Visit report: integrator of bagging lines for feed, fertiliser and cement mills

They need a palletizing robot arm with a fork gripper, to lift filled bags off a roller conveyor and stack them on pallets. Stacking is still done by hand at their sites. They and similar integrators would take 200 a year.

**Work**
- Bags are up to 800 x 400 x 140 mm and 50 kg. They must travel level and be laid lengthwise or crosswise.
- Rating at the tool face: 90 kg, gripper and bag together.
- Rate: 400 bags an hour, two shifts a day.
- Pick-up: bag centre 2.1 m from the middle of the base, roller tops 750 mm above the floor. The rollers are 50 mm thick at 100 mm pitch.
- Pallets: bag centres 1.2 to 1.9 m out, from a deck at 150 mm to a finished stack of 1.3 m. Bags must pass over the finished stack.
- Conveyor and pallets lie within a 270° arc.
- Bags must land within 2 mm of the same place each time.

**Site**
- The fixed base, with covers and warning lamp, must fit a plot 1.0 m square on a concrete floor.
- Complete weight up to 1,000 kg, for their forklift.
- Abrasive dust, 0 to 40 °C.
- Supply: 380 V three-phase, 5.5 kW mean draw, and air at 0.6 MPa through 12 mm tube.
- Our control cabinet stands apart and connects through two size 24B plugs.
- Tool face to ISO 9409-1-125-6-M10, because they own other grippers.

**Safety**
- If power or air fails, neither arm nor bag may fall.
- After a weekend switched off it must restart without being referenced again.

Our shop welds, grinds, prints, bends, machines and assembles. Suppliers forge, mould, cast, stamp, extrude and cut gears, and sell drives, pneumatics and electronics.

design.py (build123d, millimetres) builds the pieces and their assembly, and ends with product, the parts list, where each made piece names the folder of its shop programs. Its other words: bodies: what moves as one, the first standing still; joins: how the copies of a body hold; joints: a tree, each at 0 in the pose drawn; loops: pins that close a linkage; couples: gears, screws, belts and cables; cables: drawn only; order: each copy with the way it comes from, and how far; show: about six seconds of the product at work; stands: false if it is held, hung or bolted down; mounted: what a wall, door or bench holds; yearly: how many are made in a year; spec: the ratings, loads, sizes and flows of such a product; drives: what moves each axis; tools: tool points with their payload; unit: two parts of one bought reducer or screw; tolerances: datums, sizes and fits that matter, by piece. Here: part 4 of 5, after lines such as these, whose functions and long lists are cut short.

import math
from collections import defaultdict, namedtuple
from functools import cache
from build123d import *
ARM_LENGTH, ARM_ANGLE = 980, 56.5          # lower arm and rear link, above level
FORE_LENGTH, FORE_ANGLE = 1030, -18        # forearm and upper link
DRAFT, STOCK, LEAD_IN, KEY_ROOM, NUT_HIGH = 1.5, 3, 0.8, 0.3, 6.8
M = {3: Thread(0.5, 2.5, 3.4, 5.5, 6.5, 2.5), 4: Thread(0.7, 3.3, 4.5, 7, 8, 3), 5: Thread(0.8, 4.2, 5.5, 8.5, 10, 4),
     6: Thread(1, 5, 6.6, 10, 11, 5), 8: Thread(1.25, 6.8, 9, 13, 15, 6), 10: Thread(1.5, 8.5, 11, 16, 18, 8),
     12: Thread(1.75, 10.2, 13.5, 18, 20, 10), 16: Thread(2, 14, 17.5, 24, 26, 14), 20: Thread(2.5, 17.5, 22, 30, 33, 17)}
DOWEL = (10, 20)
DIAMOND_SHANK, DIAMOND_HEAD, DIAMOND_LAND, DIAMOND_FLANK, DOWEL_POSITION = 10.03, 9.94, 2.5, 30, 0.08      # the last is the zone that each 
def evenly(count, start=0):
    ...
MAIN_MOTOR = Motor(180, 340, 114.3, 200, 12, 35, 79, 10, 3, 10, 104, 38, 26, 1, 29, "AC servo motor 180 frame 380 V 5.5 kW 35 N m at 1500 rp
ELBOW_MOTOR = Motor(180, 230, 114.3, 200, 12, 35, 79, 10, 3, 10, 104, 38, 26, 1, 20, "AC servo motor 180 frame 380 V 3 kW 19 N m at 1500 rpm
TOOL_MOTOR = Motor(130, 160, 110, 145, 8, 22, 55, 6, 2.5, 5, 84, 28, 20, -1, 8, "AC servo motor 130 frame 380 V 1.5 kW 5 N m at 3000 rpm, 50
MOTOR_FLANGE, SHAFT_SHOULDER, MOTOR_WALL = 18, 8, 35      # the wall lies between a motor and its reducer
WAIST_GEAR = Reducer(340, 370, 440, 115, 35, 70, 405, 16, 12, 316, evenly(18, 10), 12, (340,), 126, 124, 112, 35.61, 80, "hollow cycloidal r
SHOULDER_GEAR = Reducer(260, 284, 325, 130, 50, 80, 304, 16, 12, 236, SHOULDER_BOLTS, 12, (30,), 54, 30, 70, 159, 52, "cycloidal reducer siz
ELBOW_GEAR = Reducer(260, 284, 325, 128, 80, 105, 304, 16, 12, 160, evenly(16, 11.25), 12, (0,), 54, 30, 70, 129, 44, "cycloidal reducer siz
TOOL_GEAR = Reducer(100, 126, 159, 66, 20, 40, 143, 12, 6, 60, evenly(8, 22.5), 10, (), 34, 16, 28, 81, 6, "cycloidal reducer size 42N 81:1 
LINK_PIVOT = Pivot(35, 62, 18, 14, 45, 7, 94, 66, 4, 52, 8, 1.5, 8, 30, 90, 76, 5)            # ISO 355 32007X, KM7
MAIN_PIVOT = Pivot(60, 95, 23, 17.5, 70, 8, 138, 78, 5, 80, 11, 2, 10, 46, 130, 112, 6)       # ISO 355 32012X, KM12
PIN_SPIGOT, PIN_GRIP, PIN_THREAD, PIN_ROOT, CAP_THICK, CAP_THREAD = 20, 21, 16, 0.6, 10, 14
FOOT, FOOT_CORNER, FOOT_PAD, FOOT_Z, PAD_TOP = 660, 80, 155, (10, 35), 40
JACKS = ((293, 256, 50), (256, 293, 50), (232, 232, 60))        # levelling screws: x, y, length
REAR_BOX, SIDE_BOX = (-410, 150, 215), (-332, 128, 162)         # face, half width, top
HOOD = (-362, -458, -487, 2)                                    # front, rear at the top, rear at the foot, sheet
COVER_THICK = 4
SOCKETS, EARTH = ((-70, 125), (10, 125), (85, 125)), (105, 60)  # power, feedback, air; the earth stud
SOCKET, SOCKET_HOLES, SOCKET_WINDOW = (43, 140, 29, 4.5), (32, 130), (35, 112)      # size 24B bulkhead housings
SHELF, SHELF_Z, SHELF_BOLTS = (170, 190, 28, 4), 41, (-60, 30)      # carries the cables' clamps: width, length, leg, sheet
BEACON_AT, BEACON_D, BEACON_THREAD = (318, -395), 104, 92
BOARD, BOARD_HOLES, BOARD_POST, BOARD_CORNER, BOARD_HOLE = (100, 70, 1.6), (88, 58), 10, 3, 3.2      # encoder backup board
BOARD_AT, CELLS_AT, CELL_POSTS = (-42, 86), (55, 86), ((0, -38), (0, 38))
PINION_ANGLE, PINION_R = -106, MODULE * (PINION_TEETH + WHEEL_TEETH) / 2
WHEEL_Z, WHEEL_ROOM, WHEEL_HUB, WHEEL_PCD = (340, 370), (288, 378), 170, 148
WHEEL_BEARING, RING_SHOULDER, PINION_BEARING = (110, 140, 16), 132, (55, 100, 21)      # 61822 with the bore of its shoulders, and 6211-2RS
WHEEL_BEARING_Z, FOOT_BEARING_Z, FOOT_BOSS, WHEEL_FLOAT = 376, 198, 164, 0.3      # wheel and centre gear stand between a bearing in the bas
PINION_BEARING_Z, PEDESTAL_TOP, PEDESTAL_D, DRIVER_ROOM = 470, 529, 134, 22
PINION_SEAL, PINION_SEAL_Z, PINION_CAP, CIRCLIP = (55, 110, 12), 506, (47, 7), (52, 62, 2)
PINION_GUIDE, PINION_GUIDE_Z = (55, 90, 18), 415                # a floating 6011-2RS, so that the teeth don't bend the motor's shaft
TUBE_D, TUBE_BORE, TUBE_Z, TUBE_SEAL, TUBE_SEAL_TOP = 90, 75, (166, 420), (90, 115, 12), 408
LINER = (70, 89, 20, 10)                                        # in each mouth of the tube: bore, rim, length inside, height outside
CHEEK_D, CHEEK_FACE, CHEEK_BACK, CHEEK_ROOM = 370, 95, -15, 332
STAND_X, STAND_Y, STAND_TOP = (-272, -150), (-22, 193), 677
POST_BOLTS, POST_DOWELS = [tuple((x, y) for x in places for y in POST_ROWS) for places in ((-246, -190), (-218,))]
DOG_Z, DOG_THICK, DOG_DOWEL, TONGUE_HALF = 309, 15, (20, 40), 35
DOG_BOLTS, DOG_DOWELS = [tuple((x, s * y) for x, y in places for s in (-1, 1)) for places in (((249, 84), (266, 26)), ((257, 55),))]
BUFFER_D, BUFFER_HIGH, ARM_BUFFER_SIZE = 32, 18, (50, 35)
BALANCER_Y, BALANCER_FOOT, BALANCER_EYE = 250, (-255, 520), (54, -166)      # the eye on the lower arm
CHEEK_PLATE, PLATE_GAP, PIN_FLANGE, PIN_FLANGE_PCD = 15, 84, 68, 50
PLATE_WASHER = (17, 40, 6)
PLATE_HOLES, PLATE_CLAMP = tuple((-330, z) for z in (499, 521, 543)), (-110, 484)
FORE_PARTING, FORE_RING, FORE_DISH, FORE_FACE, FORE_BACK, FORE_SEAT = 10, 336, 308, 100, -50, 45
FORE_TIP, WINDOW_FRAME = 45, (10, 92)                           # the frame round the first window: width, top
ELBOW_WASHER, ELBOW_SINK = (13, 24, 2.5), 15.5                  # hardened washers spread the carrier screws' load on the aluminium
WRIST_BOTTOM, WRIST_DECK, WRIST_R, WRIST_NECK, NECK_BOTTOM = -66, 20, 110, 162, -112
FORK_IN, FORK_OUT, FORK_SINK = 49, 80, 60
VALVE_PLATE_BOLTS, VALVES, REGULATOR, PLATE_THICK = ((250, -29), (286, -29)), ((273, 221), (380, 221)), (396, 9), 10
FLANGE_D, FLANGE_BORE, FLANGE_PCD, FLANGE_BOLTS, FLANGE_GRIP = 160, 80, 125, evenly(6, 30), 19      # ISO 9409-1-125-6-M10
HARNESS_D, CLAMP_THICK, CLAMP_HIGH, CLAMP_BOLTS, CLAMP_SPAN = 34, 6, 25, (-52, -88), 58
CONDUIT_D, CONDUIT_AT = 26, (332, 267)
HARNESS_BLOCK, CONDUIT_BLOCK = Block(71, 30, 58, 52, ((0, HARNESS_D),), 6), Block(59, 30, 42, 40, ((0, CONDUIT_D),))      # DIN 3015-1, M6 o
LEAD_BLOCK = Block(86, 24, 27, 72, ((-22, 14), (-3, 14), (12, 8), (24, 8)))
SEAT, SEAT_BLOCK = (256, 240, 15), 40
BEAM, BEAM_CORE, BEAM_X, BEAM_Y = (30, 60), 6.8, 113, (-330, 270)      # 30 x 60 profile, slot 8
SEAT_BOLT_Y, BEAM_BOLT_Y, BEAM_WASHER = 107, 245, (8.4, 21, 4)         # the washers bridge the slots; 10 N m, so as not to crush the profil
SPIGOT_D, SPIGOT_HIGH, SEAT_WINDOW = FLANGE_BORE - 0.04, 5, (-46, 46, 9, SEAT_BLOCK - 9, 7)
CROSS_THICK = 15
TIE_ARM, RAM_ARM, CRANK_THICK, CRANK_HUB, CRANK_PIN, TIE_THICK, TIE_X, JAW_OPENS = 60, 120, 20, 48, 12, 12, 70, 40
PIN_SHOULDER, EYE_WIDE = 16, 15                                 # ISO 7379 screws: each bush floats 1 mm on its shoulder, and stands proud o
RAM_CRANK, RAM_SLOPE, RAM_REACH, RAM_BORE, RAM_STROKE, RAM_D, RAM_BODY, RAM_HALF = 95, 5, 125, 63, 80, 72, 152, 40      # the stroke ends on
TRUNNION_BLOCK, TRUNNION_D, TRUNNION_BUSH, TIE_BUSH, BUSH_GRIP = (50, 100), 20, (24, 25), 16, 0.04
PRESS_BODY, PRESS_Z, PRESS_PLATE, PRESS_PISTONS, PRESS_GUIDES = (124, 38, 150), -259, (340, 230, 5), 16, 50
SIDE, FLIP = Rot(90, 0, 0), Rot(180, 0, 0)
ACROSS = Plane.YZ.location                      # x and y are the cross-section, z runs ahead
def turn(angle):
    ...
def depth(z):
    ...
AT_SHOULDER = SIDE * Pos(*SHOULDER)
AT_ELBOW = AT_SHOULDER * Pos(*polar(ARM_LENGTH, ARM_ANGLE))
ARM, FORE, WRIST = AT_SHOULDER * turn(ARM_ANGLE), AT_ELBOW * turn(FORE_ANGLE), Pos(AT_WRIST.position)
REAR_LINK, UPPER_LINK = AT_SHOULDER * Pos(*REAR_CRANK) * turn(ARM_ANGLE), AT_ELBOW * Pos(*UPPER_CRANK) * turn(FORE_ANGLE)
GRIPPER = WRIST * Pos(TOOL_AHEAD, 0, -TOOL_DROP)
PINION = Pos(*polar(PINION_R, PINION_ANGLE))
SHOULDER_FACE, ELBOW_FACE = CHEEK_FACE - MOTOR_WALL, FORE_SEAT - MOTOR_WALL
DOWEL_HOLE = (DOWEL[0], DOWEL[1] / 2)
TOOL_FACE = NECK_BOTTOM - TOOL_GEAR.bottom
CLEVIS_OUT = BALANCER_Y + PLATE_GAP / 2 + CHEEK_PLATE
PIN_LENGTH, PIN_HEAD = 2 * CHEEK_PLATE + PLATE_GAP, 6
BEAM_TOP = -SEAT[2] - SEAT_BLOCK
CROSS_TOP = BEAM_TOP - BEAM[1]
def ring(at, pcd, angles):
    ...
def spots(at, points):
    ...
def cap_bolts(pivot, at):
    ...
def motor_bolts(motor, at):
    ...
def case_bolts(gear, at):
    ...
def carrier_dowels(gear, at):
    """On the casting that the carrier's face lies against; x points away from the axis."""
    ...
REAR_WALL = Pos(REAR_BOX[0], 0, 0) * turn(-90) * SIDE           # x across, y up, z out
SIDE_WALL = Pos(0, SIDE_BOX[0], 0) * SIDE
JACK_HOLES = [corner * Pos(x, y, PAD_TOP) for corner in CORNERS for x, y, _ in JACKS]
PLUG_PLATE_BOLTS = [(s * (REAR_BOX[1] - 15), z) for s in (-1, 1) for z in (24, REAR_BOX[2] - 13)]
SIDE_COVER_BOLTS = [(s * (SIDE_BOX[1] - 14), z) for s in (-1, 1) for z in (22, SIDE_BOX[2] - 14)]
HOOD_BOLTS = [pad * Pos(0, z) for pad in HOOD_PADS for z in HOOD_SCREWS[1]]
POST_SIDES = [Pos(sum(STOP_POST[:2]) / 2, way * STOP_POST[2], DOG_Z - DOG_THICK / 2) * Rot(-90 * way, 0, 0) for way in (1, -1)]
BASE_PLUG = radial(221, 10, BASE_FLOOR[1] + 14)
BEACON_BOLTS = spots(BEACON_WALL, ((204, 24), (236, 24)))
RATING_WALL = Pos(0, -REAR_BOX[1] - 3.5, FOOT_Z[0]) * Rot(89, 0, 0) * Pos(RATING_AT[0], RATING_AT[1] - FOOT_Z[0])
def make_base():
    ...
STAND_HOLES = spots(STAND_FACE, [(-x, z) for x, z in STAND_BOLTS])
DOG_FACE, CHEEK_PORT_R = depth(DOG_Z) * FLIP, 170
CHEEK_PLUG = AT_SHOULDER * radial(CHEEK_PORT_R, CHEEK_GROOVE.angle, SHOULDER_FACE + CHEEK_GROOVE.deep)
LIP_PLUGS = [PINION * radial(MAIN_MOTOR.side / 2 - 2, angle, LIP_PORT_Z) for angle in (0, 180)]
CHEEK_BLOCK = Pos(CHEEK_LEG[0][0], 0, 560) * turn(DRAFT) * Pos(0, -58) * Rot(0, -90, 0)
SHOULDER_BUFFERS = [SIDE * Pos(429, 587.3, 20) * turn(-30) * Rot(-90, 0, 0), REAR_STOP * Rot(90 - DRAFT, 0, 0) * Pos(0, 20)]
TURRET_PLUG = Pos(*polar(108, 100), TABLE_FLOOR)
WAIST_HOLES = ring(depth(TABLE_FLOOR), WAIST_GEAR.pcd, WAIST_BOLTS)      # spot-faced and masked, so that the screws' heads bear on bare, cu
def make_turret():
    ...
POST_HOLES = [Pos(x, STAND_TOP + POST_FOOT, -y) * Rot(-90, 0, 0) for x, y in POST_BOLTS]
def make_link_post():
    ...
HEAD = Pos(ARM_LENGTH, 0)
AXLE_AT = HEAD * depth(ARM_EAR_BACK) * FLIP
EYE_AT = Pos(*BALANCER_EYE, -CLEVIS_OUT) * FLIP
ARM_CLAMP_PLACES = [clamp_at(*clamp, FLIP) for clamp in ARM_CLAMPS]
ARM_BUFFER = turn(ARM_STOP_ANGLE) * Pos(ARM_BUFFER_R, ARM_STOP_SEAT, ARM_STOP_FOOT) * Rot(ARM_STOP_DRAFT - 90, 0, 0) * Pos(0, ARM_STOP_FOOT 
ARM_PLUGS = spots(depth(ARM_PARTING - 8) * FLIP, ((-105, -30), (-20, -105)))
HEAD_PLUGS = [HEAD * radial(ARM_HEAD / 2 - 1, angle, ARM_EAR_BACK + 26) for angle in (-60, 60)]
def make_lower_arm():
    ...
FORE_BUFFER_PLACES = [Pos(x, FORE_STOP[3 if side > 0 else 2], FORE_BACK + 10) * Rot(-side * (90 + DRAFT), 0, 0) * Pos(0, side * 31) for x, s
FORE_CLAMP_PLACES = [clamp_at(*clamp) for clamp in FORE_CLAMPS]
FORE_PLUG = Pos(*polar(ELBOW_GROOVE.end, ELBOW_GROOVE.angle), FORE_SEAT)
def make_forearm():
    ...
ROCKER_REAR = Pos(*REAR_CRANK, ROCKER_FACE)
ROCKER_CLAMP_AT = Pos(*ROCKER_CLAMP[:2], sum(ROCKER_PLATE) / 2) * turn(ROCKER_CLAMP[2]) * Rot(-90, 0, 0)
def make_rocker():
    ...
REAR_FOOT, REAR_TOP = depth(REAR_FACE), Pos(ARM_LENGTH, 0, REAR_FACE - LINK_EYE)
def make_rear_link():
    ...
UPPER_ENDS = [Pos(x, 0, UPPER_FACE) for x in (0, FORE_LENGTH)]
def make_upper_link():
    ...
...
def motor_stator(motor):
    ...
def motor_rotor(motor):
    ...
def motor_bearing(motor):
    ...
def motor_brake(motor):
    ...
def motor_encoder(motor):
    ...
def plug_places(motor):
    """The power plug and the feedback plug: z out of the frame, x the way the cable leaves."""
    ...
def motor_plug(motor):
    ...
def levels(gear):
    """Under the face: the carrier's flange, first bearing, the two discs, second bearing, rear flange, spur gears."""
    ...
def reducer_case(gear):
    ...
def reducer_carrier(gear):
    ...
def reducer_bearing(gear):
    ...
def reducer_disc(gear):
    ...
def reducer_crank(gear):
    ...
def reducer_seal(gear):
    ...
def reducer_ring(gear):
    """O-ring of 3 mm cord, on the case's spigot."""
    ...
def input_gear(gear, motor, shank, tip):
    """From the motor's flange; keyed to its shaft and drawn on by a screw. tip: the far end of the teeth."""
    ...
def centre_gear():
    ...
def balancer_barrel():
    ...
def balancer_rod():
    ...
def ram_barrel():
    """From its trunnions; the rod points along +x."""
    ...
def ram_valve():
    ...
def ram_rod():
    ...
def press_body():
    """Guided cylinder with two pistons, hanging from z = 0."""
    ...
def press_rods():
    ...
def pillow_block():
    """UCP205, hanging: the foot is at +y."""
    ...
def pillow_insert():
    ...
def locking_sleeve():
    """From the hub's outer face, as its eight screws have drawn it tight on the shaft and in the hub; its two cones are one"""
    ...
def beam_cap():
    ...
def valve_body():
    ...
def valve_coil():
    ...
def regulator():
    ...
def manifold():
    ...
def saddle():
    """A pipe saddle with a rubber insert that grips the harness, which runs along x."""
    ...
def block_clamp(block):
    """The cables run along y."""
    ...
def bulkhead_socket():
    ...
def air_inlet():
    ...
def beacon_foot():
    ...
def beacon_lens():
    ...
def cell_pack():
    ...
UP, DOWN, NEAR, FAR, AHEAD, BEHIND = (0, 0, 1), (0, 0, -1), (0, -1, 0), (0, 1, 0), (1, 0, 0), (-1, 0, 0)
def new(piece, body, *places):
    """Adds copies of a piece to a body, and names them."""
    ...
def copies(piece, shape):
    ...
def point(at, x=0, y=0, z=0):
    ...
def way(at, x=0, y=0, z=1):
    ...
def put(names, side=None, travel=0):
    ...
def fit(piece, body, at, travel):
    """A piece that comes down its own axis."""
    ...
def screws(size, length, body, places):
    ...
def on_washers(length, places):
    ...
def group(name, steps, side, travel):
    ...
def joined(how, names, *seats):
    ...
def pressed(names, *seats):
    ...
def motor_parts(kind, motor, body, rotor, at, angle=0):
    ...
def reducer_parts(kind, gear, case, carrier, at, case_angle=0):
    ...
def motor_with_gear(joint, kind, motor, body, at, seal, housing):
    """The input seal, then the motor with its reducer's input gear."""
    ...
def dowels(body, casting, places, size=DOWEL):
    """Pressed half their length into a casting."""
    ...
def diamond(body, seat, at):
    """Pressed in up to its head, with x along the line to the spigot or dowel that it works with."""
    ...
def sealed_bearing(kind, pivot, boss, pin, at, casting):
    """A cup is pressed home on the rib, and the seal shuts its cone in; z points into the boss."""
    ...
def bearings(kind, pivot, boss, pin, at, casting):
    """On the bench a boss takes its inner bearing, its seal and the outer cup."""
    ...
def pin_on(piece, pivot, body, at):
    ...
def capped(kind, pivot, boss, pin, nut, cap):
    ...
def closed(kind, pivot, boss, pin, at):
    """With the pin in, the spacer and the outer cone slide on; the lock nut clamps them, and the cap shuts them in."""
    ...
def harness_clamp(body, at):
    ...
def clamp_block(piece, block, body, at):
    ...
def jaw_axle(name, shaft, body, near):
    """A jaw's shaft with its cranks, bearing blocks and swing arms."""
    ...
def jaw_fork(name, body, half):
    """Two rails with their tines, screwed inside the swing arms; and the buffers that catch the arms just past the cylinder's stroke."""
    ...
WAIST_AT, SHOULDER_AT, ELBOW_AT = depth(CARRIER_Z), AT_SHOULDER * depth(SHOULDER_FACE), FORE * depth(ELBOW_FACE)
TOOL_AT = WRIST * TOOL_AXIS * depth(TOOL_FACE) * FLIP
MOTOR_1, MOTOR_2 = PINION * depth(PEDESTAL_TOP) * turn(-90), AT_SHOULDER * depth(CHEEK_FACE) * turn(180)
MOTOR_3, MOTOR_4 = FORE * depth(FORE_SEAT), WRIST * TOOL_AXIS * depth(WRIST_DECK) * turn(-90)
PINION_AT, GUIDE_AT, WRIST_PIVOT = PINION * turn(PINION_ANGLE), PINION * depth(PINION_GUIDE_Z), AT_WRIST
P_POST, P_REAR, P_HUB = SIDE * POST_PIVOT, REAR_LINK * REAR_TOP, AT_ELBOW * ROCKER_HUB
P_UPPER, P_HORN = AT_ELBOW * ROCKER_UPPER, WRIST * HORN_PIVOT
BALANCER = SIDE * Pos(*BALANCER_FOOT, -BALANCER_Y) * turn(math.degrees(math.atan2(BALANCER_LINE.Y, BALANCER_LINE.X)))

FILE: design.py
FOOT_PIN = SIDE * Pos(*BALANCER_FOOT, -CLEVIS_OUT) * FLIP
PLATE_BLOCK = Pos(PLATE_CLAMP[0], CLEVIS_OUT - CHEEK_PLATE / 2, PLATE_CLAMP[1]) * FLIP
RAM = GRIPPER * ACROSS * Pos(TRUNNION) * turn(-RAM_SLOPE)
PRESS, SHELF_AT = GRIPPER * depth(-SEAT[2]), Pos(REAR_BOX[0], 0, SHELF_Z)
BOARD_PLACE = SIDE_WALL * Pos(*BOARD_AT, -BOARD_POST) * Rot(0, 180, 0)
CELLS_PLACE = SIDE_WALL * Pos(*CELLS_AT, -BOARD_POST) * Rot(0, 180, 0)
BEACON = Pos(*BEACON_AT, BRACKET_Z + BEACON_BRACKET[2])
VALVE_FACE = WRIST * VALVE_AT * depth(PLATE_THICK)
CONDUIT_CLAMP = VALVE_FACE * Pos(*CONDUIT_AT)
MANIFOLD = GRIPPER * ACROSS * Pos(sum(MANIFOLD_BOLTS) / 2, BEAM_TOP + SEAT_BLOCK / 2, BEAM_X + BEAM[0] / 2)
TRUNNIONS = [GRIPPER * ACROSS * Pos(TRUNNION.X, CROSS_TOP) * Rot(0, angle, 0) * depth(RAM_HALF + 0.5) for angle in (0, 180)]

ORDER = [
    # base and waist
    put(new("Base", "base", Location())),
    put(new("Jam nut M16", "base", *JACK_HOLES), UP, 20),
    *[screws(16, length, "base", [place * depth(length - PAD_TOP) for place in JACK_HOLES[k::len(JACKS)]]) for k, (*_, length) in enumerate(JACKS)],
    put(pressed(new("Cable tube", "base", Location()), "Base-1"), UP, 120),
    put(pressed(new("Tube liner", "base", depth(TUBE_Z[0]) * FLIP), "Cable tube-1"), DOWN, 40),
    *group("waist reducer", [
        put(reducer_parts("Waist", WAIST_GEAR, "base", "turret", WAIST_AT) + new("Waist centre gear", "waist wheel", WAIST_AT * turn(PINION_ANGLE))),
        put(new("Wheel bearing outer", "base", depth(FOOT_BEARING_Z)) + pressed(new("Wheel bearing inner", "waist wheel", depth(FOOT_BEARING_Z)), "Waist centre gear-1"),
            DOWN, 30)], UP, 240),
    screws(12, 55, "base", case_bolts(WAIST_GEAR, WAIST_AT * depth(-WAIST_GEAR.top))),
    fit("Waist wheel", "waist wheel", turn(PINION_ANGLE), 100),
    screws(8, 25, "waist wheel", ring(turn(PINION_ANGLE) * depth(WHEEL_Z[1] - 11), WHEEL_PCD, evenly(8))) | {"travel": 45},
    put(new("Wheel bearing outer", "turret", depth(WHEEL_BEARING_Z)) + pressed(new("Wheel bearing inner", "waist wheel", depth(WHEEL_BEARING_Z)), "Waist wheel-1"), UP, 60),
    *group("turret", [
        put(new("Turret", "turret", Location())),
        put(pressed(new("Seal 90x115", "turret", depth(TUBE_SEAL_TOP) * FLIP), "Turret-1"), DOWN, 110),
        diamond("turret", "Turret-1", *carrier_dowels(WAIST_GEAR, WAIST_AT)),
        diamond("turret", "Turret-1", *carrier_dowels(SHOULDER_GEAR, SHOULDER_AT)),
        dowels("turret", "Turret-1", [Pos(*POST_DOWELS[0], STAND_TOP)]),
        diamond("turret", "Turret-1", Pos(*POST_DOWELS[1], STAND_TOP) * turn(90)),
        dowels("turret", "Turret-1", spots(DOG_FACE, DOG_DOWELS), DOG_DOWEL),
        fit("Waist dog", "turret", DOG_FACE, 30),
        screws(12, 35, "turret", spots(DOG_FACE * depth(DOG_THICK), DOG_BOLTS)),
        *[fit("Buffer", "turret", at, 20) for at in SHOULDER_BUFFERS]], UP, 130),
    screws(12, 90, "turret", [at * depth(-STOCK) for at in WAIST_HOLES]),
    put(pressed(new("Tube liner", "base", depth(TUBE_Z[1])), "Cable tube-1"), UP, 40),
    *clamp_block("Lead block", LEAD_BLOCK, "turret", CHEEK_BLOCK),
    *[fit("Grease plug", "turret", at, 20) for at in (TURRET_PLUG, CHEEK_PLUG, *LIP_PLUGS)],
    fit("Grease plug", "base", BASE_PLUG, 20),
    *[fit("Buffer", "base", at, 20) for at in POST_SIDES],
    # lower arm with both its reducers, and the shoulder motor
    *group("lower arm", [
        put(new("Lower arm", "lower arm", ARM)),
        *pin_on("Rocker axle", MAIN_PIVOT, "lower arm", ARM * AXLE_AT * depth(MAIN_PIVOT.gap)),
        put(reducer_parts("Shoulder", SHOULDER_GEAR, "lower arm", "turret", SHOULDER_AT, ARM_ANGLE), NEAR, 120),
        screws(12, 50, "lower arm", case_bolts(SHOULDER_GEAR, ARM * depth(SHOULDER_FACE - SHOULDER_GEAR.top))),
        put(reducer_parts("Elbow", ELBOW_GEAR, "lower arm", "forearm", ELBOW_AT, ARM_ANGLE - FORE_ANGLE), NEAR, 60),
        screws(12, 50, "lower arm", case_bolts(ELBOW_GEAR, ARM * HEAD * depth(ELBOW_FACE - ELBOW_GEAR.top))),
        fit("Arm buffer", "lower arm", ARM * ARM_BUFFER, 20),
        *[fit("Grease plug", "lower arm", ARM * at, 20) for at in ARM_PLUGS + HEAD_PLUGS]], FAR, 300),
    screws(12, 45, "turret", ring(AT_SHOULDER * depth(CHEEK_FACE - 13), SHOULDER_GEAR.pcd, SHOULDER_GEAR.angles)) | {"travel": 65},
    *motor_with_gear("Shoulder", "Main", MAIN_MOTOR, "turret", MOTOR_2, "Seal 50x68", "Turret-1"),
    # forearm and elbow motor
    *group("forearm", [
        put(new("Forearm", "forearm", FORE)),
        diamond("forearm", "Forearm-1", *carrier_dowels(ELBOW_GEAR, ELBOW_AT)),
        *[fit("Buffer", "forearm", FORE * at, 20) for at in FORE_BUFFER_PLACES],
        *sealed_bearing("Main", MAIN_PIVOT, "forearm", "wrist", WRIST_PIVOT * depth(-FORE_TIP), "Forearm-1"),
        put(pressed(new("Main bearing cup", "forearm", WRIST_PIVOT * depth(CONE_FACE) * FLIP), "Forearm-1"), NEAR, 40),
        fit("Wrist cone spacer", "wrist", WRIST_PIVOT, 70),
        put(new("Main bearing cone", "wrist", WRIST_PIVOT * depth(CONE_FACE) * FLIP), NEAR, 40),
        put(pressed(new("Seal 70x95", "forearm", WRIST_PIVOT * depth(FORE_TIP) * FLIP), "Forearm-1"), NEAR, 20),
        fit("Grease plug", "forearm", FORE * FORE_PLUG, 70)], NEAR, 100),
    put(new("Washer M12", "forearm", *ring(FORE * depth(FORE_SEAT - ELBOW_SINK), ELBOW_GEAR.pcd, ELBOW_GEAR.angles)), NEAR, 80),
    screws(12, 45, "forearm", ring(FORE * depth(FORE_SEAT - ELBOW_SINK + ELBOW_WASHER[2]), ELBOW_GEAR.pcd, ELBOW_GEAR.angles)) | {"travel": 120},
    *motor_with_gear("Elbow", "Elbow", ELBOW_MOTOR, "forearm", MOTOR_3, "Seal 50x68", "Forearm-1"),
    # wrist, built on the bench
    *group("wrist", [
        put(new("Wrist housing", "wrist", WRIST)),
        *bearings("Link", LINK_PIVOT, "wrist", "upper link", P_HORN, "Wrist housing-1"),
        put(reducer_parts("Tool", TOOL_GEAR, "wrist", "gripper", TOOL_AT), DOWN, 50),
        screws(6, 35, "wrist", case_bolts(TOOL_GEAR, TOOL_AT * depth(-TOOL_GEAR.top))),
        put(new("Tool flange", "gripper", GRIPPER), DOWN, 20),
        screws(10, 30, "gripper", ring(GRIPPER * depth(FLANGE_HIGH - FLANGE_GRIP) * FLIP, TOOL_GEAR.pcd, TOOL_GEAR.angles)) | {"travel": 55},
        fit("Grease nipple", "gripper", GRIPPER * FLANGE_NIPPLE, 20),
        *motor_with_gear("Tool", "Tool", TOOL_MOTOR, "wrist", MOTOR_4, "Seal 32x47", "Wrist housing-1"),
        *[fit("Grease plug", "wrist", WRIST * at, 20) for at in WRIST_PLUGS]], AHEAD, 200),
    put(new("Wrist pin", "wrist", WRIST_PIVOT), FAR, 170),
    screws(6, 16, "wrist", cap_bolts(MAIN_PIVOT, WRIST * FORK_FAR * depth(CAP_THICK - 6))),
    fit("Wrist sleeve", "wrist", WRIST_PIVOT, 60),
    *capped("Main", MAIN_PIVOT, "wrist", "wrist", WRIST_PIVOT * depth(WRIST_NUT_Z), WRIST_PIVOT * depth(FORK_OUT)),
    # the two parallelograms
    *group("link post", [put(new("Link post", "turret", SIDE)), *bearings("Link", LINK_PIVOT, "turret", "rear link", P_POST, "Link post-1")], UP, 50),
    screws(12, 40, "turret", [SIDE * at for at in POST_HOLES]),
    *group("rear link", [
        put(new("Rear link", "rear link", REAR_LINK)),
        *pin_on("Link pin", LINK_PIVOT, "rear link", REAR_LINK * REAR_FOOT * depth(LINK_PIVOT.gap)),
        *bearings("Link", LINK_PIVOT, "rear link", "rocker", P_REAR, "Rear link-1")], FAR, 100),
    *closed("Link", LINK_PIVOT, "turret", "rear link", P_POST),
    *group("rocker", [
        put(new("Rocker", "rocker", AT_ELBOW)),
        *pin_on("Link pin", LINK_PIVOT, "rocker", AT_ELBOW * ROCKER_REAR * depth(LINK_PIVOT.gap)),
        *bearings("Main", MAIN_PIVOT, "rocker", "lower arm", P_HUB, "Rocker-1"),
        *bearings("Link", LINK_PIVOT, "rocker", "upper link", P_UPPER, "Rocker-1"),
        *clamp_block("Harness block", HARNESS_BLOCK, "rocker", AT_ELBOW * ROCKER_CLAMP_AT)], FAR, 150),
    *closed("Main", MAIN_PIVOT, "rocker", "lower arm", P_HUB),
    *closed("Link", LINK_PIVOT, "rear link", "rocker", P_REAR),
    *group("upper link", [
        put(new("Upper link", "upper link", UPPER_LINK)),
        *[step for at in UPPER_ENDS for step in pin_on("Link pin", LINK_PIVOT, "upper link", UPPER_LINK * at * depth(LINK_PIVOT.gap))]], FAR, 100),
    *closed("Link", LINK_PIVOT, "rocker", "upper link", P_UPPER),
    *closed("Link", LINK_PIVOT, "wrist", "upper link", P_HORN),
    # waist pinion, turned by hand into mesh and pressed home by its upper bearing's outer ring; then its seal, and the motor slides in on its key
    *group("pinion", [
        put(new("Waist pinion", "waist rotor", PINION_AT)),
        put(pressed(new("Bore cap", "waist rotor", PINION * depth(PINION_FOOT)), "Waist pinion-1"), DOWN, 20),
        put(new("Pinion guide outer", "turret", GUIDE_AT) + pressed(new("Pinion guide inner", "waist rotor", GUIDE_AT), "Waist pinion-1"), UP, 115),
        put(new("Pinion spacer", "waist rotor", PINION), UP, 100),
        put(pressed(new("Pinion bearing outer", "turret", PINION * depth(PINION_BEARING_Z)) + new("Pinion bearing inner", "waist rotor", PINION * depth(PINION_BEARING_Z)),
                    "Turret-1", "Waist pinion-1"), UP, 60),
        put(joined("snap", new("Circlip", "waist rotor", PINION * depth(CLIP_Z)), "Waist pinion-1"), UP, 40)], UP, 200),
    put(pressed(new("Seal 55x110", "turret", PINION * depth(PINION_SEAL_Z + PINION_SEAL[2]) * FLIP), "Turret-1"), UP, 40),
    put(motor_parts("Main", MAIN_MOTOR, "turret", "waist rotor", MOTOR_1, PINION_ANGLE + 90), UP, 100),
    screws(12, 35, "turret", motor_bolts(MAIN_MOTOR, MOTOR_1 * depth(MOTOR_FLANGE))) | {"travel": 400},
    # balancer: it goes in without gas and is charged in place; it pushes the lower arm upright, and takes a third of the tilt that the shoulder's bearings bear
    *group("clevis", [
        put(new("Balancer plate", "turret", SIDE * depth(-STAND_Y[1] - CHEEK_PLATE))),
        put(pressed(new("Plate spacer", "turret", *[at * depth(CHEEK_PLATE) for at in STAND_HOLES]), *["Balancer plate-1"] * 4), FAR, 30),
        put(pressed(new("Balancer plate", "turret", SIDE * depth(-CLEVIS_OUT)) * 4, *[f"Plate spacer-{k + 1}" for k in range(4)])[:1], FAR, 30),
        *clamp_block("Harness block", HARNESS_BLOCK, "turret", PLATE_BLOCK)], FAR, 150),
    put(new("Plate washer", "turret", *[at * depth(PIN_LENGTH) for at in STAND_HOLES]), FAR, 15),
    screws(16, 150, "turret", [at * depth(PIN_LENGTH + PLATE_WASHER[2]) for at in STAND_HOLES]),
    put(new("Balancer barrel", "balancer", BALANCER) + new("Balancer rod", "balancer rod", BALANCER), way(BALANCER, -1, 0, 0), 900),
    *[step for body, at in (("turret", FOOT_PIN), ("lower arm", ARM * EYE_AT)) for step in (
        fit("Balancer pin", body, at, 130), screws(6, 16, body, ring(at * depth(PIN_HEAD), PIN_FLANGE_PCD, evenly(3))))],
    # harness clamps and valves
    *[step for body, at in [("lower arm", ARM * at) for at in ARM_CLAMP_PLACES] + [("forearm", FORE * at) for at in FORE_CLAMP_PLACES] + [("wrist", WRIST * WRIST_CLAMP_AT)]
      for step in harness_clamp(body, at)],
    fit("Valve plate", "wrist", WRIST * VALVE_AT, 30),
    screws(8, 25, "wrist", spots(VALVE_FACE, VALVE_PLATE_BOLTS)),
    *[put(new("Valve body", "wrist", at) + new("Valve coil", "wrist", at), NEAR, 30) for at in spots(VALVE_FACE, VALVES)],
    screws(4, 30, "wrist", spots(VALVE_FACE * depth(24), VALVE_BOLTS[:4])),
    fit("Regulator", "wrist", VALVE_FACE * Pos(*REGULATOR), 30),
    screws(4, 45, "wrist", spots(VALVE_FACE * depth(36), VALVE_BOLTS[4:])),
    *clamp_block("Conduit block", CONDUIT_BLOCK, "wrist", CONDUIT_CLAMP),

    # the base's plugs, board, covers and beacon
    *group("plug plate", [
        put(new("Plug plate", "base", REAR_WALL)),
        put(new("Bulkhead socket", "base", *spots(REAR_WALL * depth(COVER_THICK), SOCKETS[:2])), BEHIND, 40),
        screws(4, 8, "base", spots(REAR_WALL * depth(COVER_THICK + SOCKET[3]), SOCKET_BOLTS)),
        fit("Air inlet", "base", REAR_WALL * Pos(*SOCKETS[2], COVER_THICK), 40),
        put(new("Air inlet nut", "base", REAR_WALL * Pos(*SOCKETS[2]) * FLIP), AHEAD, 30),
        screws(8, 20, "base", [REAR_WALL * Pos(*EARTH) * FLIP]),
        *[fit("Nut M8", "base", REAR_WALL * Pos(*EARTH, COVER_THICK + k * NUT_HIGH), 20) for k in range(2)],
        put(new("Cable shelf", "base", SHELF_AT), AHEAD, 30),
        screws(6, 8, "base", [SHELF_AT * at for at in SHELF_HOLES]),
        *clamp_block("Harness block", HARNESS_BLOCK, "base", SHELF_AT * SHELF_HARNESS),
        *clamp_block("Lead block", LEAD_BLOCK, "base", SHELF_AT * SHELF_LEADS)], BEHIND, 210),
    screws(6, 12, "base", spots(REAR_WALL * depth(COVER_THICK), PLUG_PLATE_BOLTS)),
    put(new("Hood", "base", Location()), BEHIND, 100),
    *[screws(6, 12, "base", [at * depth(HOOD[3]) for at in side]) for side in (HOOD_BOLTS[:2], HOOD_BOLTS[2:])],
    put(joined("glue", new("Rating plate", "base", RATING_WALL), "Base-1"), way(RATING_WALL), 20),
    *group("side cover", [
        put(new("Side cover", "base", SIDE_WALL)),
        put(joined("weld", new("Weld stud", "base", *spots(BOARD_PLACE, BOARD_POSTS), *spots(CELLS_PLACE, CELL_POSTS)), *["Side cover-1"] * 6), FAR, 20),
        fit("Backup board", "base", BOARD_PLACE, 20),
        screws(3, 6, "base", spots(BOARD_PLACE * depth(BOARD[2]), BOARD_POSTS)),
        fit("Cell pack", "base", CELLS_PLACE, 20),
        screws(3, 6, "base", spots(CELLS_PLACE * depth(3), CELL_POSTS))], NEAR, 60),
    screws(6, 12, "base", spots(SIDE_WALL * depth(COVER_THICK), SIDE_COVER_BOLTS)),
    *group("beacon", [
        put(new("Beacon bracket", "base", Location())),
        put(new("Beacon foot", "base", BEACON) + new("Beacon lens", "base", BEACON), UP, 30),
        screws(5, 16, "base", [Pos(x, y, BRACKET_Z) * FLIP for x, y in BEACON_STUDS])], NEAR, 40),
    screws(6, 12, "base", [at * depth(BEACON_BRACKET[2]) for at in BEACON_BOLTS]),
    # gripper, built on the bench
    *group("gripper", [
        put(new("Cross plate", "gripper", *[GRIPPER * turn(angle) * depth(CROSS_TOP - CROSS_THICK) for angle in (0, 180)])),
        put(new("Beam", "gripper", *[GRIPPER * Pos(s * BEAM_X, 0, BEAM_TOP - BEAM[1] / 2) for s in (-1, 1)]), UP, 30),
        *on_washers(80, [GRIPPER * Pos(s * BEAM_X, t * BEAM_BOLT_Y, BEAM_TOP) for s in (-1, 1) for t in (-1, 1)]),
        *[put(pressed(new("Beam cap", "gripper", *[GRIPPER * Pos(s * BEAM_X, y, BEAM_TOP - BEAM[1] / 2) * Rot(90 * hand, 0, 0) for s in (-1, 1)]), "Beam-1", "Beam-2"),
              (0, -hand, 0), 20)
          for y, hand in zip(BEAM_Y, (1, -1))],
        put(new("Seat block", "gripper", *[GRIPPER * turn(angle) * Pos(BEAM_X, 0, BEAM_TOP) for angle in (0, 180)]), UP, 30),
        *group("seat", [
            put(new("Seat plate", "gripper", GRIPPER)),
            diamond("gripper", "Seat plate-1", GRIPPER * Pos(*DOWEL_AT)),      # here, so that the tool face stays plain for other grippers
            put(new("Press cylinder", "gripper", PRESS) + new("Press rods", "press", PRESS), DOWN, 30),
            screws(8, 25, "gripper", spots(GRIPPER * depth(SPIGOT_HIGH - PRESS_SINK), PRESS_BOLTS)) | {"travel": 40}], UP, 280),
        screws(8, 130, "gripper", spots(GRIPPER, SEAT_BOLTS)),
        *jaw_axle("near axle", "Driven jaw shaft", "near jaw", True),
        *jaw_axle("far axle", "Far jaw shaft", "far jaw", False),
        fit("Shoulder screw", "near jaw", GRIPPER * ACROSS * Pos(NEAR_PIN) * depth(TIE_X), 40),
        *group("jaw cylinder", [
            put(new("Jaw cylinder", "ram", RAM) + new("Jaw cylinder valve", "ram", RAM) + new("Jaw cylinder rod", "ram rod", RAM)),
            *[step for k, at in enumerate(TRUNNIONS, 1) for step in group(f"trunnion {k}", [
                put(new("Trunnion block", "gripper", at)),
                put(pressed(new("Trunnion bush", "gripper", at * Pos(0, TRUNNION.Y - CROSS_TOP)), f"Trunnion block-{k}"), way(at, z=-1), 30)], way(at), 40)]], UP, 120),
        *[step for at in TRUNNIONS for step in on_washers(50, [at * Pos(y - TRUNNION.X, z - CROSS_TOP, TRUNNION_THICK + BEAM[0]) for y, z in TRUNNION_BOLTS])],
        fit("Shoulder screw", "near jaw", GRIPPER * ACROSS * Pos(RAM_PIN) * depth(RAM_CRANK_X + CRANK_THICK), 40),
        put(new("Press plate", "press", GRIPPER * depth(PRESS_Z - PRESS_PLATE[2])), DOWN, 30),
        screws(6, 16, "press", spots(GRIPPER * depth(PRESS_Z - PRESS_PLATE[2]) * FLIP, PRESS_ROD_BOLTS)),
        *jaw_fork("far fork", "far jaw", GRIPPER),
        *jaw_fork("near fork", "near jaw", GRIPPER * turn(180)),
        fit("Air manifold", "gripper", MANIFOLD, 30),
        screws(5, 30, "gripper", spots(MANIFOLD * depth(20), ((-16, 0), (16, 0))))], DOWN, 60),
    screws(10, 30, "gripper", ring(GRIPPER * depth(-SEAT[2]) * FLIP, FLANGE_PCD, FLANGE_BOLTS)),
]

if __name__ == "__main__":
    assembly = Compound(children=[
        *copies("Base", make_base()),  # Base
        *copies("Jam nut M16", hexagon(24, 0, 8, 16)),  # Jam nut M16
        *copies("Screw M16x50", socket_screw(16, 50)),  # Screw M16x50
        *copies("Screw M16x60", socket_screw(16, 60)),  # Screw M16x60
        *copies("Cable tube", make_cable_tube()),  # Cable tube
        *copies("Tube liner", tube_liner()),  # Tube liner
        *copies("Waist reducer case", reducer_case(WAIST_GEAR)),  # Waist reducer case
        *copies("Waist reducer carrier", reducer_carrier(WAIST_GEAR)),  # Waist reducer carrier
        *copies("Waist reducer bearing", reducer_bearing(WAIST_GEAR)),  # Waist reducer bearing
        *copies("Waist reducer disc", reducer_disc(WAIST_GEAR)),  # Waist reducer disc
        *copies("Waist reducer crank", reducer_crank(WAIST_GEAR)),  # Waist reducer crank
        *copies("Waist reducer seal", reducer_seal(WAIST_GEAR)),  # Waist reducer seal
        *copies("Waist reducer ring", reducer_ring(WAIST_GEAR)),  # Waist reducer ring
        *copies("Waist centre gear", centre_gear()),  # Waist centre gear
        *copies("Screw M12x55", socket_screw(12, 55)),  # Screw M12x55
        *copies("Waist wheel", make_waist_wheel()),  # Waist wheel
        *copies("Screw M8x25", socket_screw(8, 25)),  # Screw M8x25
        *copies("Wheel bearing outer", ball_ring(WHEEL_BEARING, False)),  # Wheel bearing outer
        *copies("Wheel bearing inner", ball_ring(WHEEL_BEARING, True)),  # Wheel bearing inner
        *copies("Turret", make_turret()),  # Turret
        *copies("Seal 90x115", lip_seal(90, 115, 12)),  # Seal 90x115
        *copies("Dowel 10x20", dowel(*DOWEL)),  # Dowel 10x20
        *copies("Diamond pin", diamond_pin()),  # Diamond pin
        *copies("Dowel 20x40", dowel(*DOG_DOWEL)),  # Dowel 20x40
        *copies("Waist dog", make_waist_dog()),  # Waist dog
        *copies("Buffer", buffer()),  # Buffer
        *copies("Screw M12x90", socket_screw(12, 90)),  # Screw M12x90
        *copies("Lead block", block_clamp(LEAD_BLOCK)),  # Lead block
        *copies("Grease plug", set_screw(10, 10)),  # Grease plug
        *copies("Lower arm", make_lower_arm()),  # Lower arm
        *copies("Rocker axle", make_rocker_axle()),  # Rocker axle
        *copies("Shoulder reducer case", reducer_case(SHOULDER_GEAR)),  # Shoulder reducer case
        *copies("Shoulder reducer carrier", reducer_carrier(SHOULDER_GEAR)),  # Shoulder reducer carrier
        *copies("Shoulder reducer bearing", reducer_bearing(SHOULDER_GEAR)),  # Shoulder reducer bearing
        *copies("Shoulder reducer disc", reducer_disc(SHOULDER_GEAR)),  # Shoulder reducer disc
        *copies("Shoulder reducer crank", reducer_crank(SHOULDER_GEAR)),  # Shoulder reducer crank
        *copies("Shoulder reducer seal", reducer_seal(SHOULDER_GEAR)),  # Shoulder reducer seal
        *copies("Shoulder reducer ring", reducer_ring(SHOULDER_GEAR)),  # Shoulder reducer ring
        *copies("Screw M12x50", socket_screw(12, 50)),  # Screw M12x50
        *copies("Elbow reducer case", reducer_case(ELBOW_GEAR)),  # Elbow reducer case
        *copies("Elbow reducer carrier", reducer_carrier(ELBOW_GEAR)),  # Elbow reducer carrier
        *copies("Elbow reducer bearing", reducer_bearing(ELBOW_GEAR)),  # Elbow reducer bearing
        *copies("Elbow reducer disc", reducer_disc(ELBOW_GEAR)),  # Elbow reducer disc
        *copies("Elbow reducer crank", reducer_crank(ELBOW_GEAR)),  # Elbow reducer crank
        *copies("Elbow reducer seal", reducer_seal(ELBOW_GEAR)),  # Elbow reducer seal
        *copies("Elbow reducer ring", reducer_ring(ELBOW_GEAR)),  # Elbow reducer ring
        *copies("Screw M12x45", socket_screw(12, 45)),  # Screw M12x45
        *copies("Arm buffer", buffer(*ARM_BUFFER_SIZE)),  # Arm buffer
        *copies("Main motor frame", motor_frame(MAIN_MOTOR)),  # Main motor frame
        *copies("Main motor stator", motor_stator(MAIN_MOTOR)),  # Main motor stator
        *copies("Main motor rotor", motor_rotor(MAIN_MOTOR)),  # Main motor rotor
        *copies("Main motor bearing", motor_bearing(MAIN_MOTOR)),  # Main motor bearing
        *copies("Main motor brake", motor_brake(MAIN_MOTOR)),  # Main motor brake
        *copies("Main motor encoder", motor_encoder(MAIN_MOTOR)),  # Main motor encoder
        *copies("Main motor plug", motor_plug(MAIN_MOTOR)),  # Main motor plug
        *copies("Shoulder input gear", input_gear(SHOULDER_GEAR, MAIN_MOTOR, 50, levels(SHOULDER_GEAR)[-1] - MOTOR_WALL)),  # Shoulder input gear
        *copies("Screw M10x35", socket_screw(10, 35)),  # Screw M10x35
        *copies("Seal 50x68", lip_seal(50, 68, 8)),  # Seal 50x68
        *copies("Screw M12x35", socket_screw(12, 35)),  # Screw M12x35
        *copies("Forearm", make_forearm()),  # Forearm
        *copies("Main bearing cup", taper_ring(MAIN_PIVOT, False)),  # Main bearing cup
        *copies("Main bearing cone", taper_ring(MAIN_PIVOT, True)),  # Main bearing cone
        *copies("Seal 70x95", lip_seal(70, 95, 8)),  # Seal 70x95
        *copies("Wrist cone spacer", make_wrist_cone_spacer()),  # Wrist cone spacer
        *copies("Washer M12", washer(*ELBOW_WASHER)),  # Washer M12
        *copies("Elbow motor frame", motor_frame(ELBOW_MOTOR)),  # Elbow motor frame
        *copies("Elbow motor stator", motor_stator(ELBOW_MOTOR)),  # Elbow motor stator
        *copies("Elbow motor rotor", motor_rotor(ELBOW_MOTOR)),  # Elbow motor rotor
        *copies("Elbow motor bearing", motor_bearing(ELBOW_MOTOR)),  # Elbow motor bearing
        *copies("Elbow motor brake", motor_brake(ELBOW_MOTOR)),  # Elbow motor brake
        *copies("Elbow motor encoder", motor_encoder(ELBOW_MOTOR)),  # Elbow motor encoder
        *copies("Elbow motor plug", motor_plug(ELBOW_MOTOR)),  # Elbow motor plug
        *copies("Elbow input gear", input_gear(ELBOW_GEAR, ELBOW_MOTOR, 50, levels(ELBOW_GEAR)[-1] - MOTOR_WALL)),  # Elbow input gear
        *copies("Wrist housing", make_wrist_housing()),  # Wrist housing
        *copies("Seal 45x62", lip_seal(45, 62, 7)),  # Seal 45x62
        *copies("Link bearing cup", taper_ring(LINK_PIVOT, False)),  # Link bearing cup
        *copies("Link bearing cone", taper_ring(LINK_PIVOT, True)),  # Link bearing cone
        *copies("Link cone spacer", make_link_cone_spacer()),  # Link cone spacer
        *copies("Tool reducer case", reducer_case(TOOL_GEAR)),  # Tool reducer case
        *copies("Tool reducer carrier", reducer_carrier(TOOL_GEAR)),  # Tool reducer carrier
        *copies("Tool reducer bearing", reducer_bearing(TOOL_GEAR)),  # Tool reducer bearing
        *copies("Tool reducer disc", reducer_disc(TOOL_GEAR)),  # Tool reducer disc
        *copies("Tool reducer crank", reducer_crank(TOOL_GEAR)),  # Tool reducer crank
        *copies("Tool reducer seal", reducer_seal(TOOL_GEAR)),  # Tool reducer seal
        *copies("Tool reducer ring", reducer_ring(TOOL_GEAR)),  # Tool reducer ring
        *copies("Screw M6x35", socket_screw(6, 35)),  # Screw M6x35
        *copies("Tool flange", make_tool_flange()),  # Tool flange
        *copies("Grease nipple", grease_nipple()),  # Grease nipple
        *copies("Tool motor frame", motor_frame(TOOL_MOTOR)),  # Tool motor frame
        *copies("Tool motor stator", motor_stator(TOOL_MOTOR)),  # Tool motor stator
        *copies("Tool motor rotor", motor_rotor(TOOL_MOTOR)),  # Tool motor rotor
        *copies("Tool motor bearing", motor_bearing(TOOL_MOTOR)),  # Tool motor bearing
        *copies("Tool motor brake", motor_brake(TOOL_MOTOR)),  # Tool motor brake
        *copies("Tool motor encoder", motor_encoder(TOOL_MOTOR)),  # Tool motor encoder
        *copies("Tool motor plug", motor_plug(TOOL_MOTOR)),  # Tool motor plug
        *copies("Tool input gear", input_gear(TOOL_GEAR, TOOL_MOTOR, 32, TOOL_FACE - levels(TOOL_GEAR)[-2] - WRIST_DECK)),  # Tool input gear
        *copies("Screw M5x25", socket_screw(5, 25)),  # Screw M5x25
        *copies("Seal 32x47", lip_seal(32, 47, 7)),  # Seal 32x47
        *copies("Screw M8x35", socket_screw(8, 35)),  # Screw M8x35
        *copies("Wrist pin", make_wrist_pin()),  # Wrist pin
        *copies("Screw M6x16", socket_screw(6, 16)),  # Screw M6x16
        *copies("Wrist sleeve", make_wrist_sleeve()),  # Wrist sleeve
        *copies("Main lock nut", lock_nut(MAIN_PIVOT)),  # Main lock nut
        *copies("Main cap", make_main_cap()),  # Main cap
        *copies("Link post", make_link_post()),  # Link post
        *copies("Screw M12x40", socket_screw(12, 40)),  # Screw M12x40
        *copies("Rear link", make_rear_link()),  # Rear link
        *copies("Link pin", make_link_pin()),  # Link pin
        *copies("Link lock nut", lock_nut(LINK_PIVOT)),  # Link lock nut
        *copies("Link cap", make_link_cap()),  # Link cap
        *copies("Screw M5x16", socket_screw(5, 16)),  # Screw M5x16
        *copies("Rocker", make_rocker()),  # Rocker
        *copies("Rocker cone spacer", make_rocker_cone_spacer()),  # Rocker cone spacer
        *copies("Harness block", block_clamp(HARNESS_BLOCK)),  # Harness block
        *copies("Screw M6x60", socket_screw(6, 60)),  # Screw M6x60
        *copies("Upper link", make_upper_link()),  # Upper link
        *copies("Waist pinion", make_waist_pinion()),  # Waist pinion
        *copies("Pinion guide outer", ball_ring(PINION_GUIDE, False, sealed=True)),  # Pinion guide outer
        *copies("Pinion guide inner", ball_ring(PINION_GUIDE, True)),  # Pinion guide inner
        *copies("Pinion spacer", make_pinion_spacer()),  # Pinion spacer
        *copies("Pinion bearing outer", ball_ring(PINION_BEARING, False, sealed=True)),  # Pinion bearing outer
        *copies("Pinion bearing inner", ball_ring(PINION_BEARING, True)),  # Pinion bearing inner
        *copies("Seal 55x110", lip_seal(*PINION_SEAL)),  # Seal 55x110
        *copies("Bore cap", bore_cap()),  # Bore cap
        *copies("Circlip", circlip()),  # Circlip
        *copies("Balancer plate", make_balancer_plate()),  # Balancer plate
        *copies("Plate spacer", make_plate_spacer()),  # Plate spacer
        *copies("Plate washer", washer(*PLATE_WASHER)),  # Plate washer
        *copies("Screw M16x150", socket_screw(16, 150)),  # Screw M16x150
        *copies("Balancer barrel", balancer_barrel()),  # Balancer barrel
        *copies("Balancer rod", balancer_rod()),  # Balancer rod
        *copies("Balancer pin", make_balancer_pin()),  # Balancer pin
        *copies("Clamp plate", make_clamp_plate()),  # Clamp plate
        *copies("Screw M8x16", socket_screw(8, 16)),  # Screw M8x16
        *copies("Harness saddle", saddle()),  # Harness saddle
        *copies("Screw M6x8", socket_screw(6, 8)),  # Screw M6x8
        *copies("Valve plate", make_valve_plate()),  # Valve plate
        *copies("Valve body", valve_body()),  # Valve body
        *copies("Valve coil", valve_coil()),  # Valve coil
        *copies("Screw M4x30", socket_screw(4, 30)),  # Screw M4x30
        *copies("Regulator", regulator()),  # Regulator
        *copies("Screw M4x45", socket_screw(4, 45)),  # Screw M4x45
        *copies("Conduit block", block_clamp(CONDUIT_BLOCK)),  # Conduit block
        *copies("Screw M6x50", socket_screw(6, 50)),  # Screw M6x50
        *copies("Plug plate", make_plug_plate()),  # Plug plate
        *copies("Bulkhead socket", bulkhead_socket()),  # Bulkhead socket
        *copies("Screw M4x8", socket_screw(4, 8)),  # Screw M4x8
        *copies("Air inlet", air_inlet()),  # Air inlet
        *copies("Air inlet nut", hexagon(24, 0, 6, 20)),  # Air inlet nut
        *copies("Screw M8x20", socket_screw(8, 20)),  # Screw M8x20
        *copies("Nut M8", hexagon(13, 0, NUT_HIGH, 8)),  # Nut M8
        *copies("Cable shelf", make_cable_shelf()),  # Cable shelf
        *copies("Screw M6x12", socket_screw(6, 12)),  # Screw M6x12
        *copies("Hood", make_hood()),  # Hood
        *copies("Rating plate", make_rating_plate()),  # Rating plate
        *copies("Side cover", make_side_cover()),  # Side cover
        *copies("Weld stud", weld_stud()),  # Weld stud
        *copies("Backup board", make_backup_board()),  # Backup board
        *copies("Screw M3x6", socket_screw(3, 6)),  # Screw M3x6
        *copies("Cell pack", cell_pack()),  # Cell pack
        *copies("Beacon bracket", make_beacon_bracket()),  # Beacon bracket
        *copies("Beacon foot", beacon_foot()),  # Beacon foot
        *copies("Beacon lens", beacon_lens()),  # Beacon lens
        *copies("Cross plate", make_cross_plate()),  # Cross plate
        *copies("Beam", make_beam()),  # Beam
        *copies("Beam washer", washer(*BEAM_WASHER)),  # Beam washer
        *copies("Screw M8x80", socket_screw(8, 80)),  # Screw M8x80
        *copies("Beam cap", beam_cap()),  # Beam cap
        *copies("Seat block", make_seat_block()),  # Seat block
        *copies("Seat plate", make_seat_plate()),  # Seat plate
        *copies("Press cylinder", press_body()),  # Press cylinder
        *copies("Press rods", press_rods()),  # Press rods
        *copies("Screw M8x130", socket_screw(8, 130)),  # Screw M8x130
        *copies("Driven jaw shaft", make_driven_jaw_shaft()),  # Driven jaw shaft
        *copies("Shaft key", shaft_key()),  # Shaft key
        *copies("Ram crank", make_ram_crank()),  # Ram crank
        *copies("Tie crank", make_tie_crank()),  # Tie crank
        *copies("Set screw M6x12", set_screw(6, 12)),  # Set screw M6x12
        *copies("Pillow block", pillow_block()),  # Pillow block
        *copies("Pillow insert", pillow_insert()),  # Pillow insert
        *copies("Set screw M5x5", set_screw(5, 5)),  # Set screw M5x5
        *copies("Swing arm", make_swing_arm()),  # Swing arm
        *copies("Locking sleeve", locking_sleeve()),  # Locking sleeve
        *copies("Far jaw shaft", make_far_jaw_shaft()),  # Far jaw shaft
        *copies("Tie rod", make_tie_rod()),  # Tie rod
        *copies("Tie rod bush", washer(CRANK_PIN, TIE_BUSH + BUSH_GRIP, EYE_WIDE)),  # Tie rod bush
        *copies("Shoulder screw", shoulder_screw()),  # Shoulder screw
        *copies("Jaw cylinder", ram_barrel()),  # Jaw cylinder
        *copies("Jaw cylinder valve", ram_valve()),  # Jaw cylinder valve
        *copies("Jaw cylinder rod", ram_rod()),  # Jaw cylinder rod
        *copies("Trunnion block", make_trunnion_block()),  # Trunnion block
        *copies("Trunnion bush", washer(TRUNNION_D, TRUNNION_BUSH[0] + BUSH_GRIP, TRUNNION_BUSH[1])),  # Trunnion bush
        *copies("Screw M8x50", socket_screw(8, 50)),  # Screw M8x50
        *copies("Press plate", make_press_plate()),  # Press plate
        *copies("Rail", make_rail()),  # Rail
        *copies("Tine", make_tine()),  # Tine
        *copies("Screw M6x20", socket_screw(6, 20)),  # Screw M6x20
        *copies("Buffer bracket", make_buffer_bracket()),  # Buffer bracket
        *copies("Jaw buffer", buffer(40)),  # Jaw buffer
        *copies("Air manifold", manifold()),  # Air manifold
        *copies("Screw M5x30", socket_screw(5, 30)),  # Screw M5x30
        *copies("Screw M10x30", socket_screw(10, 30)),  # Screw M10x30
    ])


# ================================================================ product
ORANGE, BLACK, BRIGHT = "#f59a0b paint", "#1c1c1e paint", "aluminium"
IRON, ALLOY, WROUGHT, STEEL = "ductile iron", "aluminium A356", "aluminium 6061-T6", "mild steel S235"


def made(material, finish, *names):
    return {name: {"folder": name.lower().replace(" ", "_"), "material": material, "finish": finish} for name in names}


def bought(name, finish, material, grams, threads=()):
    return {"bought": name, "finish": finish, "material": material, "grams": round(grams), **({"threads": list(threads)} if threads else {})}


def thread(at, size, deep, male=False, pitch=None):
    return {"male": male, "d": size, "pitch": pitch or M[size].pitch, "from": point(at), "to": point(at, z=-deep)}


def motor_pieces(kind, motor):
    parts = (("frame", BLACK, "aluminium", 0.2), ("stator", "copper", "steel", 0.46), ("rotor", "steel", "steel", 0.21), ("bearing", "steel", "steel", 0.01),
             ("brake", "blackened steel", "steel", 0.09), ("encoder", "dark grey plastic", "PBT", 0.008), ("plug", "nickel", "brass", 0.006))
    draw = [thread(depth(-motor.reach) * FLIP, motor.draw, 2.4 * motor.draw)]
    return {f"{kind} motor {part}": bought(motor.name, finish, material, 1000 * motor.kg * share, draw * (part == "rotor")) for part, finish, material, share in parts}


def reducer_pieces(kind, gear, sun, threads=()):
    parts = (("case", ORANGE, "steel", 0.33), ("carrier", "steel", "steel", 0.39), ("bearing", "steel", "steel", 0.022), ("disc", "steel", "steel", 0.07),
             ("crank", "blackened steel", "steel", 0.02), ("seal", "black rubber", "rubber FKM", 0.002), ("ring", "black rubber", "rubber NBR", 0.0002))
    bolts = [thread(at, gear.bolt, -levels(gear)[0] - 1) for at in ring(Location(), gear.pcd, gear.angles)]
    return {**{f"{kind} reducer {part}": bought(gear.name, finish, material, 1000 * gear.kg * share, bolts * (part == "carrier")) for part, finish, material, share in parts},
            sun: bought(gear.name, "steel", "steel", 23 * gear.kg, threads)}


def pair(names, name, finish, grams):
    return {part: bought(name, finish, "steel", share) for part, share in zip(names, grams)}


def pin_holes(*places):
    return {"features": [{"at": point(at, z=-DOWEL_HOLE[1] / 2), "d": DOWEL[0], "size": "H7", "position": DOWEL_POSITION} for at in places]}


def hinge(name, on, moves, at, axis, span=None, **more):
    return {"name": name, "type": "hinge", "on": on, "moves": moves, "at": point(at), "axis": list(axis), **({"range": span} if span else {}), **more}


def slide(name, on, moves, at, axis, span):
    return hinge(name, on, moves, at, axis, span) | {"type": "slide"}


def drive(joint, by, rated, peak, speed, brake=True):
    return {"joint": joint, "by": by, "rated": rated, "peak": peak, "speed": speed, "brake": brake}


def station(body, at, x=0, y=0, z=0, heading=None):
    return body, Vector(point(at, x, y, z)), heading and way(at, *heading)


def cable(d, finish, *stations):
    """Where a station has no heading, the cable runs on smoothly from the one before to the one after."""
    through = []
    for k, (body, at, heading) in enumerate(stations):
        legs = [(b[1] - a[1]).normalized() for a, b in zip(stations[max(k - 1, 0):], stations[max(k, 1):k + 2])]
        through.append([body, [round(v, 1) for v in at], [round(v, 3) for v in Vector(heading or sum(legs, Vector())).normalized()]])
    return {"d": d, "finish": finish, "through": through}


def plug_end(body, motor, at, which):
    return station(body, at * plug_places(motor)[which], 3.5 * motor.plug, 0, 0.7 * motor.plug, BEHIND)


def in_clamp(body, at, heading=AHEAD):
    return station(body, at, z=CLAMP_THICK + CLAMP_HIGH, heading=heading)


def in_block(body, at, onward, block=HARNESS_BLOCK, k=0):
    """Straight through way k, along the block's y or against it."""
    return [station(body, at, block.ways[k][0], s * onward * block.long / 2, block.high / 2, (0, onward, 0)) for s in (-1, 1)]


def route(body, at, *points):
    return [station(body, at, *place) for place in points]


def up_the_waist(socket, k, x, y):
    """From a socket's back through way k of the lead block in the base, in a slack bow to the cable tube, and up to the block on the turret."""
    below, above = in_block("base", SHELF_AT * SHELF_LEADS, 1, LEAD_BLOCK, k), in_block("turret", CHEEK_BLOCK, -1, LEAD_BLOCK, k)
    return [station("base", REAR_WALL, SOCKETS[socket][0], SOCKETS[socket][1] - 20 * (1 + k % 2), SOCKET_BACK, DOWN), *below,
            *route("base", FLOOR, (x - 85, (below[0][1].Y + y) / 2, 42, AHEAD), (x, y, TUBE_Z[0] - LINER[3], UP)),
            *route("turret", FLOOR, (x, y, TUBE_Z[1], UP), (x / 3 + 38, 6, above[0][1].Z - 48, (0.5, 0, 1))), *above]


FLOOR, SLEEVE, POWER, SIGNAL, AIR, PIPE = Location(), "#c9cbce plastic", "#e8702a plastic", "black rubber", "#e6c9b4 plastic", "#d8b21e plastic"
HARNESS_START, SOCKET_BACK = station("base", SHELF_AT * SHELF_HARNESS, 0, -40, HARNESS_BLOCK.high / 2, FAR), COVER_THICK - 16
ELBOW_BRANCH = station("forearm", FORE, 160, 158, 134, (0.3, -1, 0))
WRIST_BRANCH = station("wrist", WRIST * WRIST_CLAMP_AT, -40, 0, CLAMP_THICK + CLAMP_HIGH, BEHIND)
WRIST_SIDE, LOOP_START, LOOP_END = WRIST * SIDE, (CONDUIT_AT[0], CONDUIT_AT[1] - 22, CONDUIT_BLOCK.high / 2, FAR), (594, 280, -6, (0.45, -1, -0.35))
HOSE_SLEEVE = station("gripper", MANIFOLD, z=125, heading=DOWN)

# Rails, all from the cabinet, which holds their fuses and whose two-channel stop circuit cuts the drives and drops the brakes:
#   380 V from four servo drives, 60, 60, 35 and 14 A at peak, and 24 V for the four brakes, 1 A each: power socket (70 A), then one power lead a motor
#   earth: from the power socket to the stud in the plug plate, and in each power lead to its motor's frame
#   5 V, 0.2 A, for each encoder and its thermistor: feedback socket, then one feedback lead a motor
#   3.6 V from the cells, through the backup board's fuse and diodes into the four feedback leads
#   24 V, 1 A, for two valves, four reed switches and the beacon: feedback socket
#   air: inlet, regulator, two valves, hose loop, manifold, cylinders
# Without current the valves shut the jaws and lower the press; without air their check valves hold both.
# Between their blocks in the base and on the turret, harness and leads twist freely over 700 mm; they are torsion cable for 360 degrees a metre either way.
# Each lead holds all its cores, out and back, and the sleeved harness holds the leads to elbow, wrist and gripper and the air hose; each is drawn as one
CABLES = [
    cable(HARNESS_D, SLEEVE, HARNESS_START, *in_block("base", SHELF_AT * SHELF_HARNESS, 1), *route("base", FLOOR, (-120, 32, 62, (1, -0.18, 0)), (-6, 10, 178, UP)),
          *route("turret", FLOOR, (-3, 1, 382, UP), (-17, 31, 461, (-0.3, 0.63, 0.7)), (-51, 103, 494, (-0.42, 0.9, 0)), (-92, 196, 464, (-0.3, 0.9, -0.33))),
          *in_block("turret", PLATE_BLOCK, -1),
          *route("turret", FLOOR, (-62, 415, 468), (70, 450, 540)), station("lower arm", ARM, 70, 14, -395), in_clamp("lower arm", ARM * ARM_CLAMP_PLACES[0], BEHIND),
          station("lower arm", ARM, 470, 22, -325), in_clamp("lower arm", ARM * ARM_CLAMP_PLACES[1]), station("lower arm", ARM, 850, -14, -365),
          *route("rocker", AT_ELBOW, (120, 100, -425), (200, 252, -360)), *in_block("rocker", AT_ELBOW * ROCKER_CLAMP_AT, -1),
          *route("rocker", AT_ELBOW, (186, 362, -70), (116, 500, 62)), *route("forearm", FORE, (-104, 506, 220), (-56, 424, 292), (76, 310, 190)),
          in_clamp("forearm", FORE * FORE_CLAMP_PLACES[0], BEHIND), ELBOW_BRANCH, *route("forearm", FORE, (224, 42, 128), (330, 2, 122), (428, 18, 124)),
          in_clamp("forearm", FORE * FORE_CLAMP_PLACES[1], (1, 0.1, 0)), *route("forearm", FORE, (640, 10, 120), (745, -32, 120), (860, -56, 124)),
          in_clamp("wrist", WRIST * WRIST_CLAMP_AT, BEHIND), WRIST_BRANCH),

    *[cable(d, finish, station("base", REAR_WALL, *SOCKETS[k], SOCKET_BACK - 4, DOWN), HARNESS_START) for k, d, finish in ((0, 18, POWER), (1, 14, SIGNAL), (2, 12, AIR))],
    cable(4, "#9acd32 plastic", *route("base", REAR_WALL, (SOCKETS[0][0], 80, SOCKET_BACK, DOWN), (0, 60, -44), (*EARTH, -8, UP))),      # earth
    # shoulder and waist motors
    cable(14, POWER, *up_the_waist(0, 0, 26, 4), *route("turret", FLOOR, (96, -210, 496), (138, -305, 540)), plug_end("turret", MAIN_MOTOR, MOTOR_2, 0)),
    cable(8, SIGNAL, *up_the_waist(1, 2, 11, -25), *route("turret", FLOOR, (60, -130, 556), (72, -220, 478), (130, -360, 500), (152, -440, 560)),
          plug_end("turret", MAIN_MOTOR, MOTOR_2, 1)),
    cable(14, POWER, *up_the_waist(0, 1, 23, -13), *route("turret", FLOOR, (88, -203, 572), (116, -271, 680)), plug_end("turret", MAIN_MOTOR, MOTOR_1, 0)),
    cable(8, SIGNAL, *up_the_waist(1, 3, -1, -27), *route("turret", FLOOR, (70, -140, 610), (76, -230, 720), (88, -266, 850)), plug_end("turret", MAIN_MOTOR, MOTOR_1, 1)),
    # elbow and tool motors
    cable(14, POWER, ELBOW_BRANCH[:2] + (way(FORE, -0.3, 0.5, 1),), station("forearm", FORE, 129, 157, 189), plug_end("forearm", ELBOW_MOTOR, MOTOR_3, 0)),
    cable(8, SIGNAL, ELBOW_BRANCH[:2] + (way(FORE, 0, 0.3, 1),), station("forearm", FORE, 132, 164, 250), plug_end("forearm", ELBOW_MOTOR, MOTOR_3, 1)),
    cable(10, SIGNAL, WRIST_BRANCH, *route("wrist", WRIST_SIDE, (125, 27, 126), (114, 107, 91)), plug_end("wrist", TOOL_MOTOR, MOTOR_4, 0)),
    cable(8, SIGNAL, WRIST_BRANCH, *route("wrist", WRIST_SIDE, (134, 52, 136), (106, 152, 96)), plug_end("wrist", TOOL_MOTOR, MOTOR_4, 1)),
    # air to the regulator and the valves, and the valves' leads
    cable(12, SIGNAL, WRIST_BRANCH, *route("wrist", WRIST_SIDE, (190, -8, 145), (280, -58, 151), (370, -62, 147)), station("wrist", VALVE_FACE, REGULATOR[0], REGULATOR[1] - 16, 18, FAR)),
    *[cable(8, SIGNAL, WRIST_BRANCH, *route("wrist", VALVE_FACE, (190, 30 + 14 * k, 19), (300, 76 + 14 * k, 25), (x + 36, 190, 35), (x + 22, y + 62, 15, FAR)))
      for k, (x, y) in enumerate(VALVES)],
    *[cable(8, PIPE, *route("wrist", VALVE_FACE, (REGULATOR[0] - 20, REGULATOR[1] + 6 * k, 18, BEHIND), (324 + 9 * k, 79, 15 + 22 * k), (x, y - 36, 12, FAR)))
      for k, (x, y) in enumerate(VALVES)],
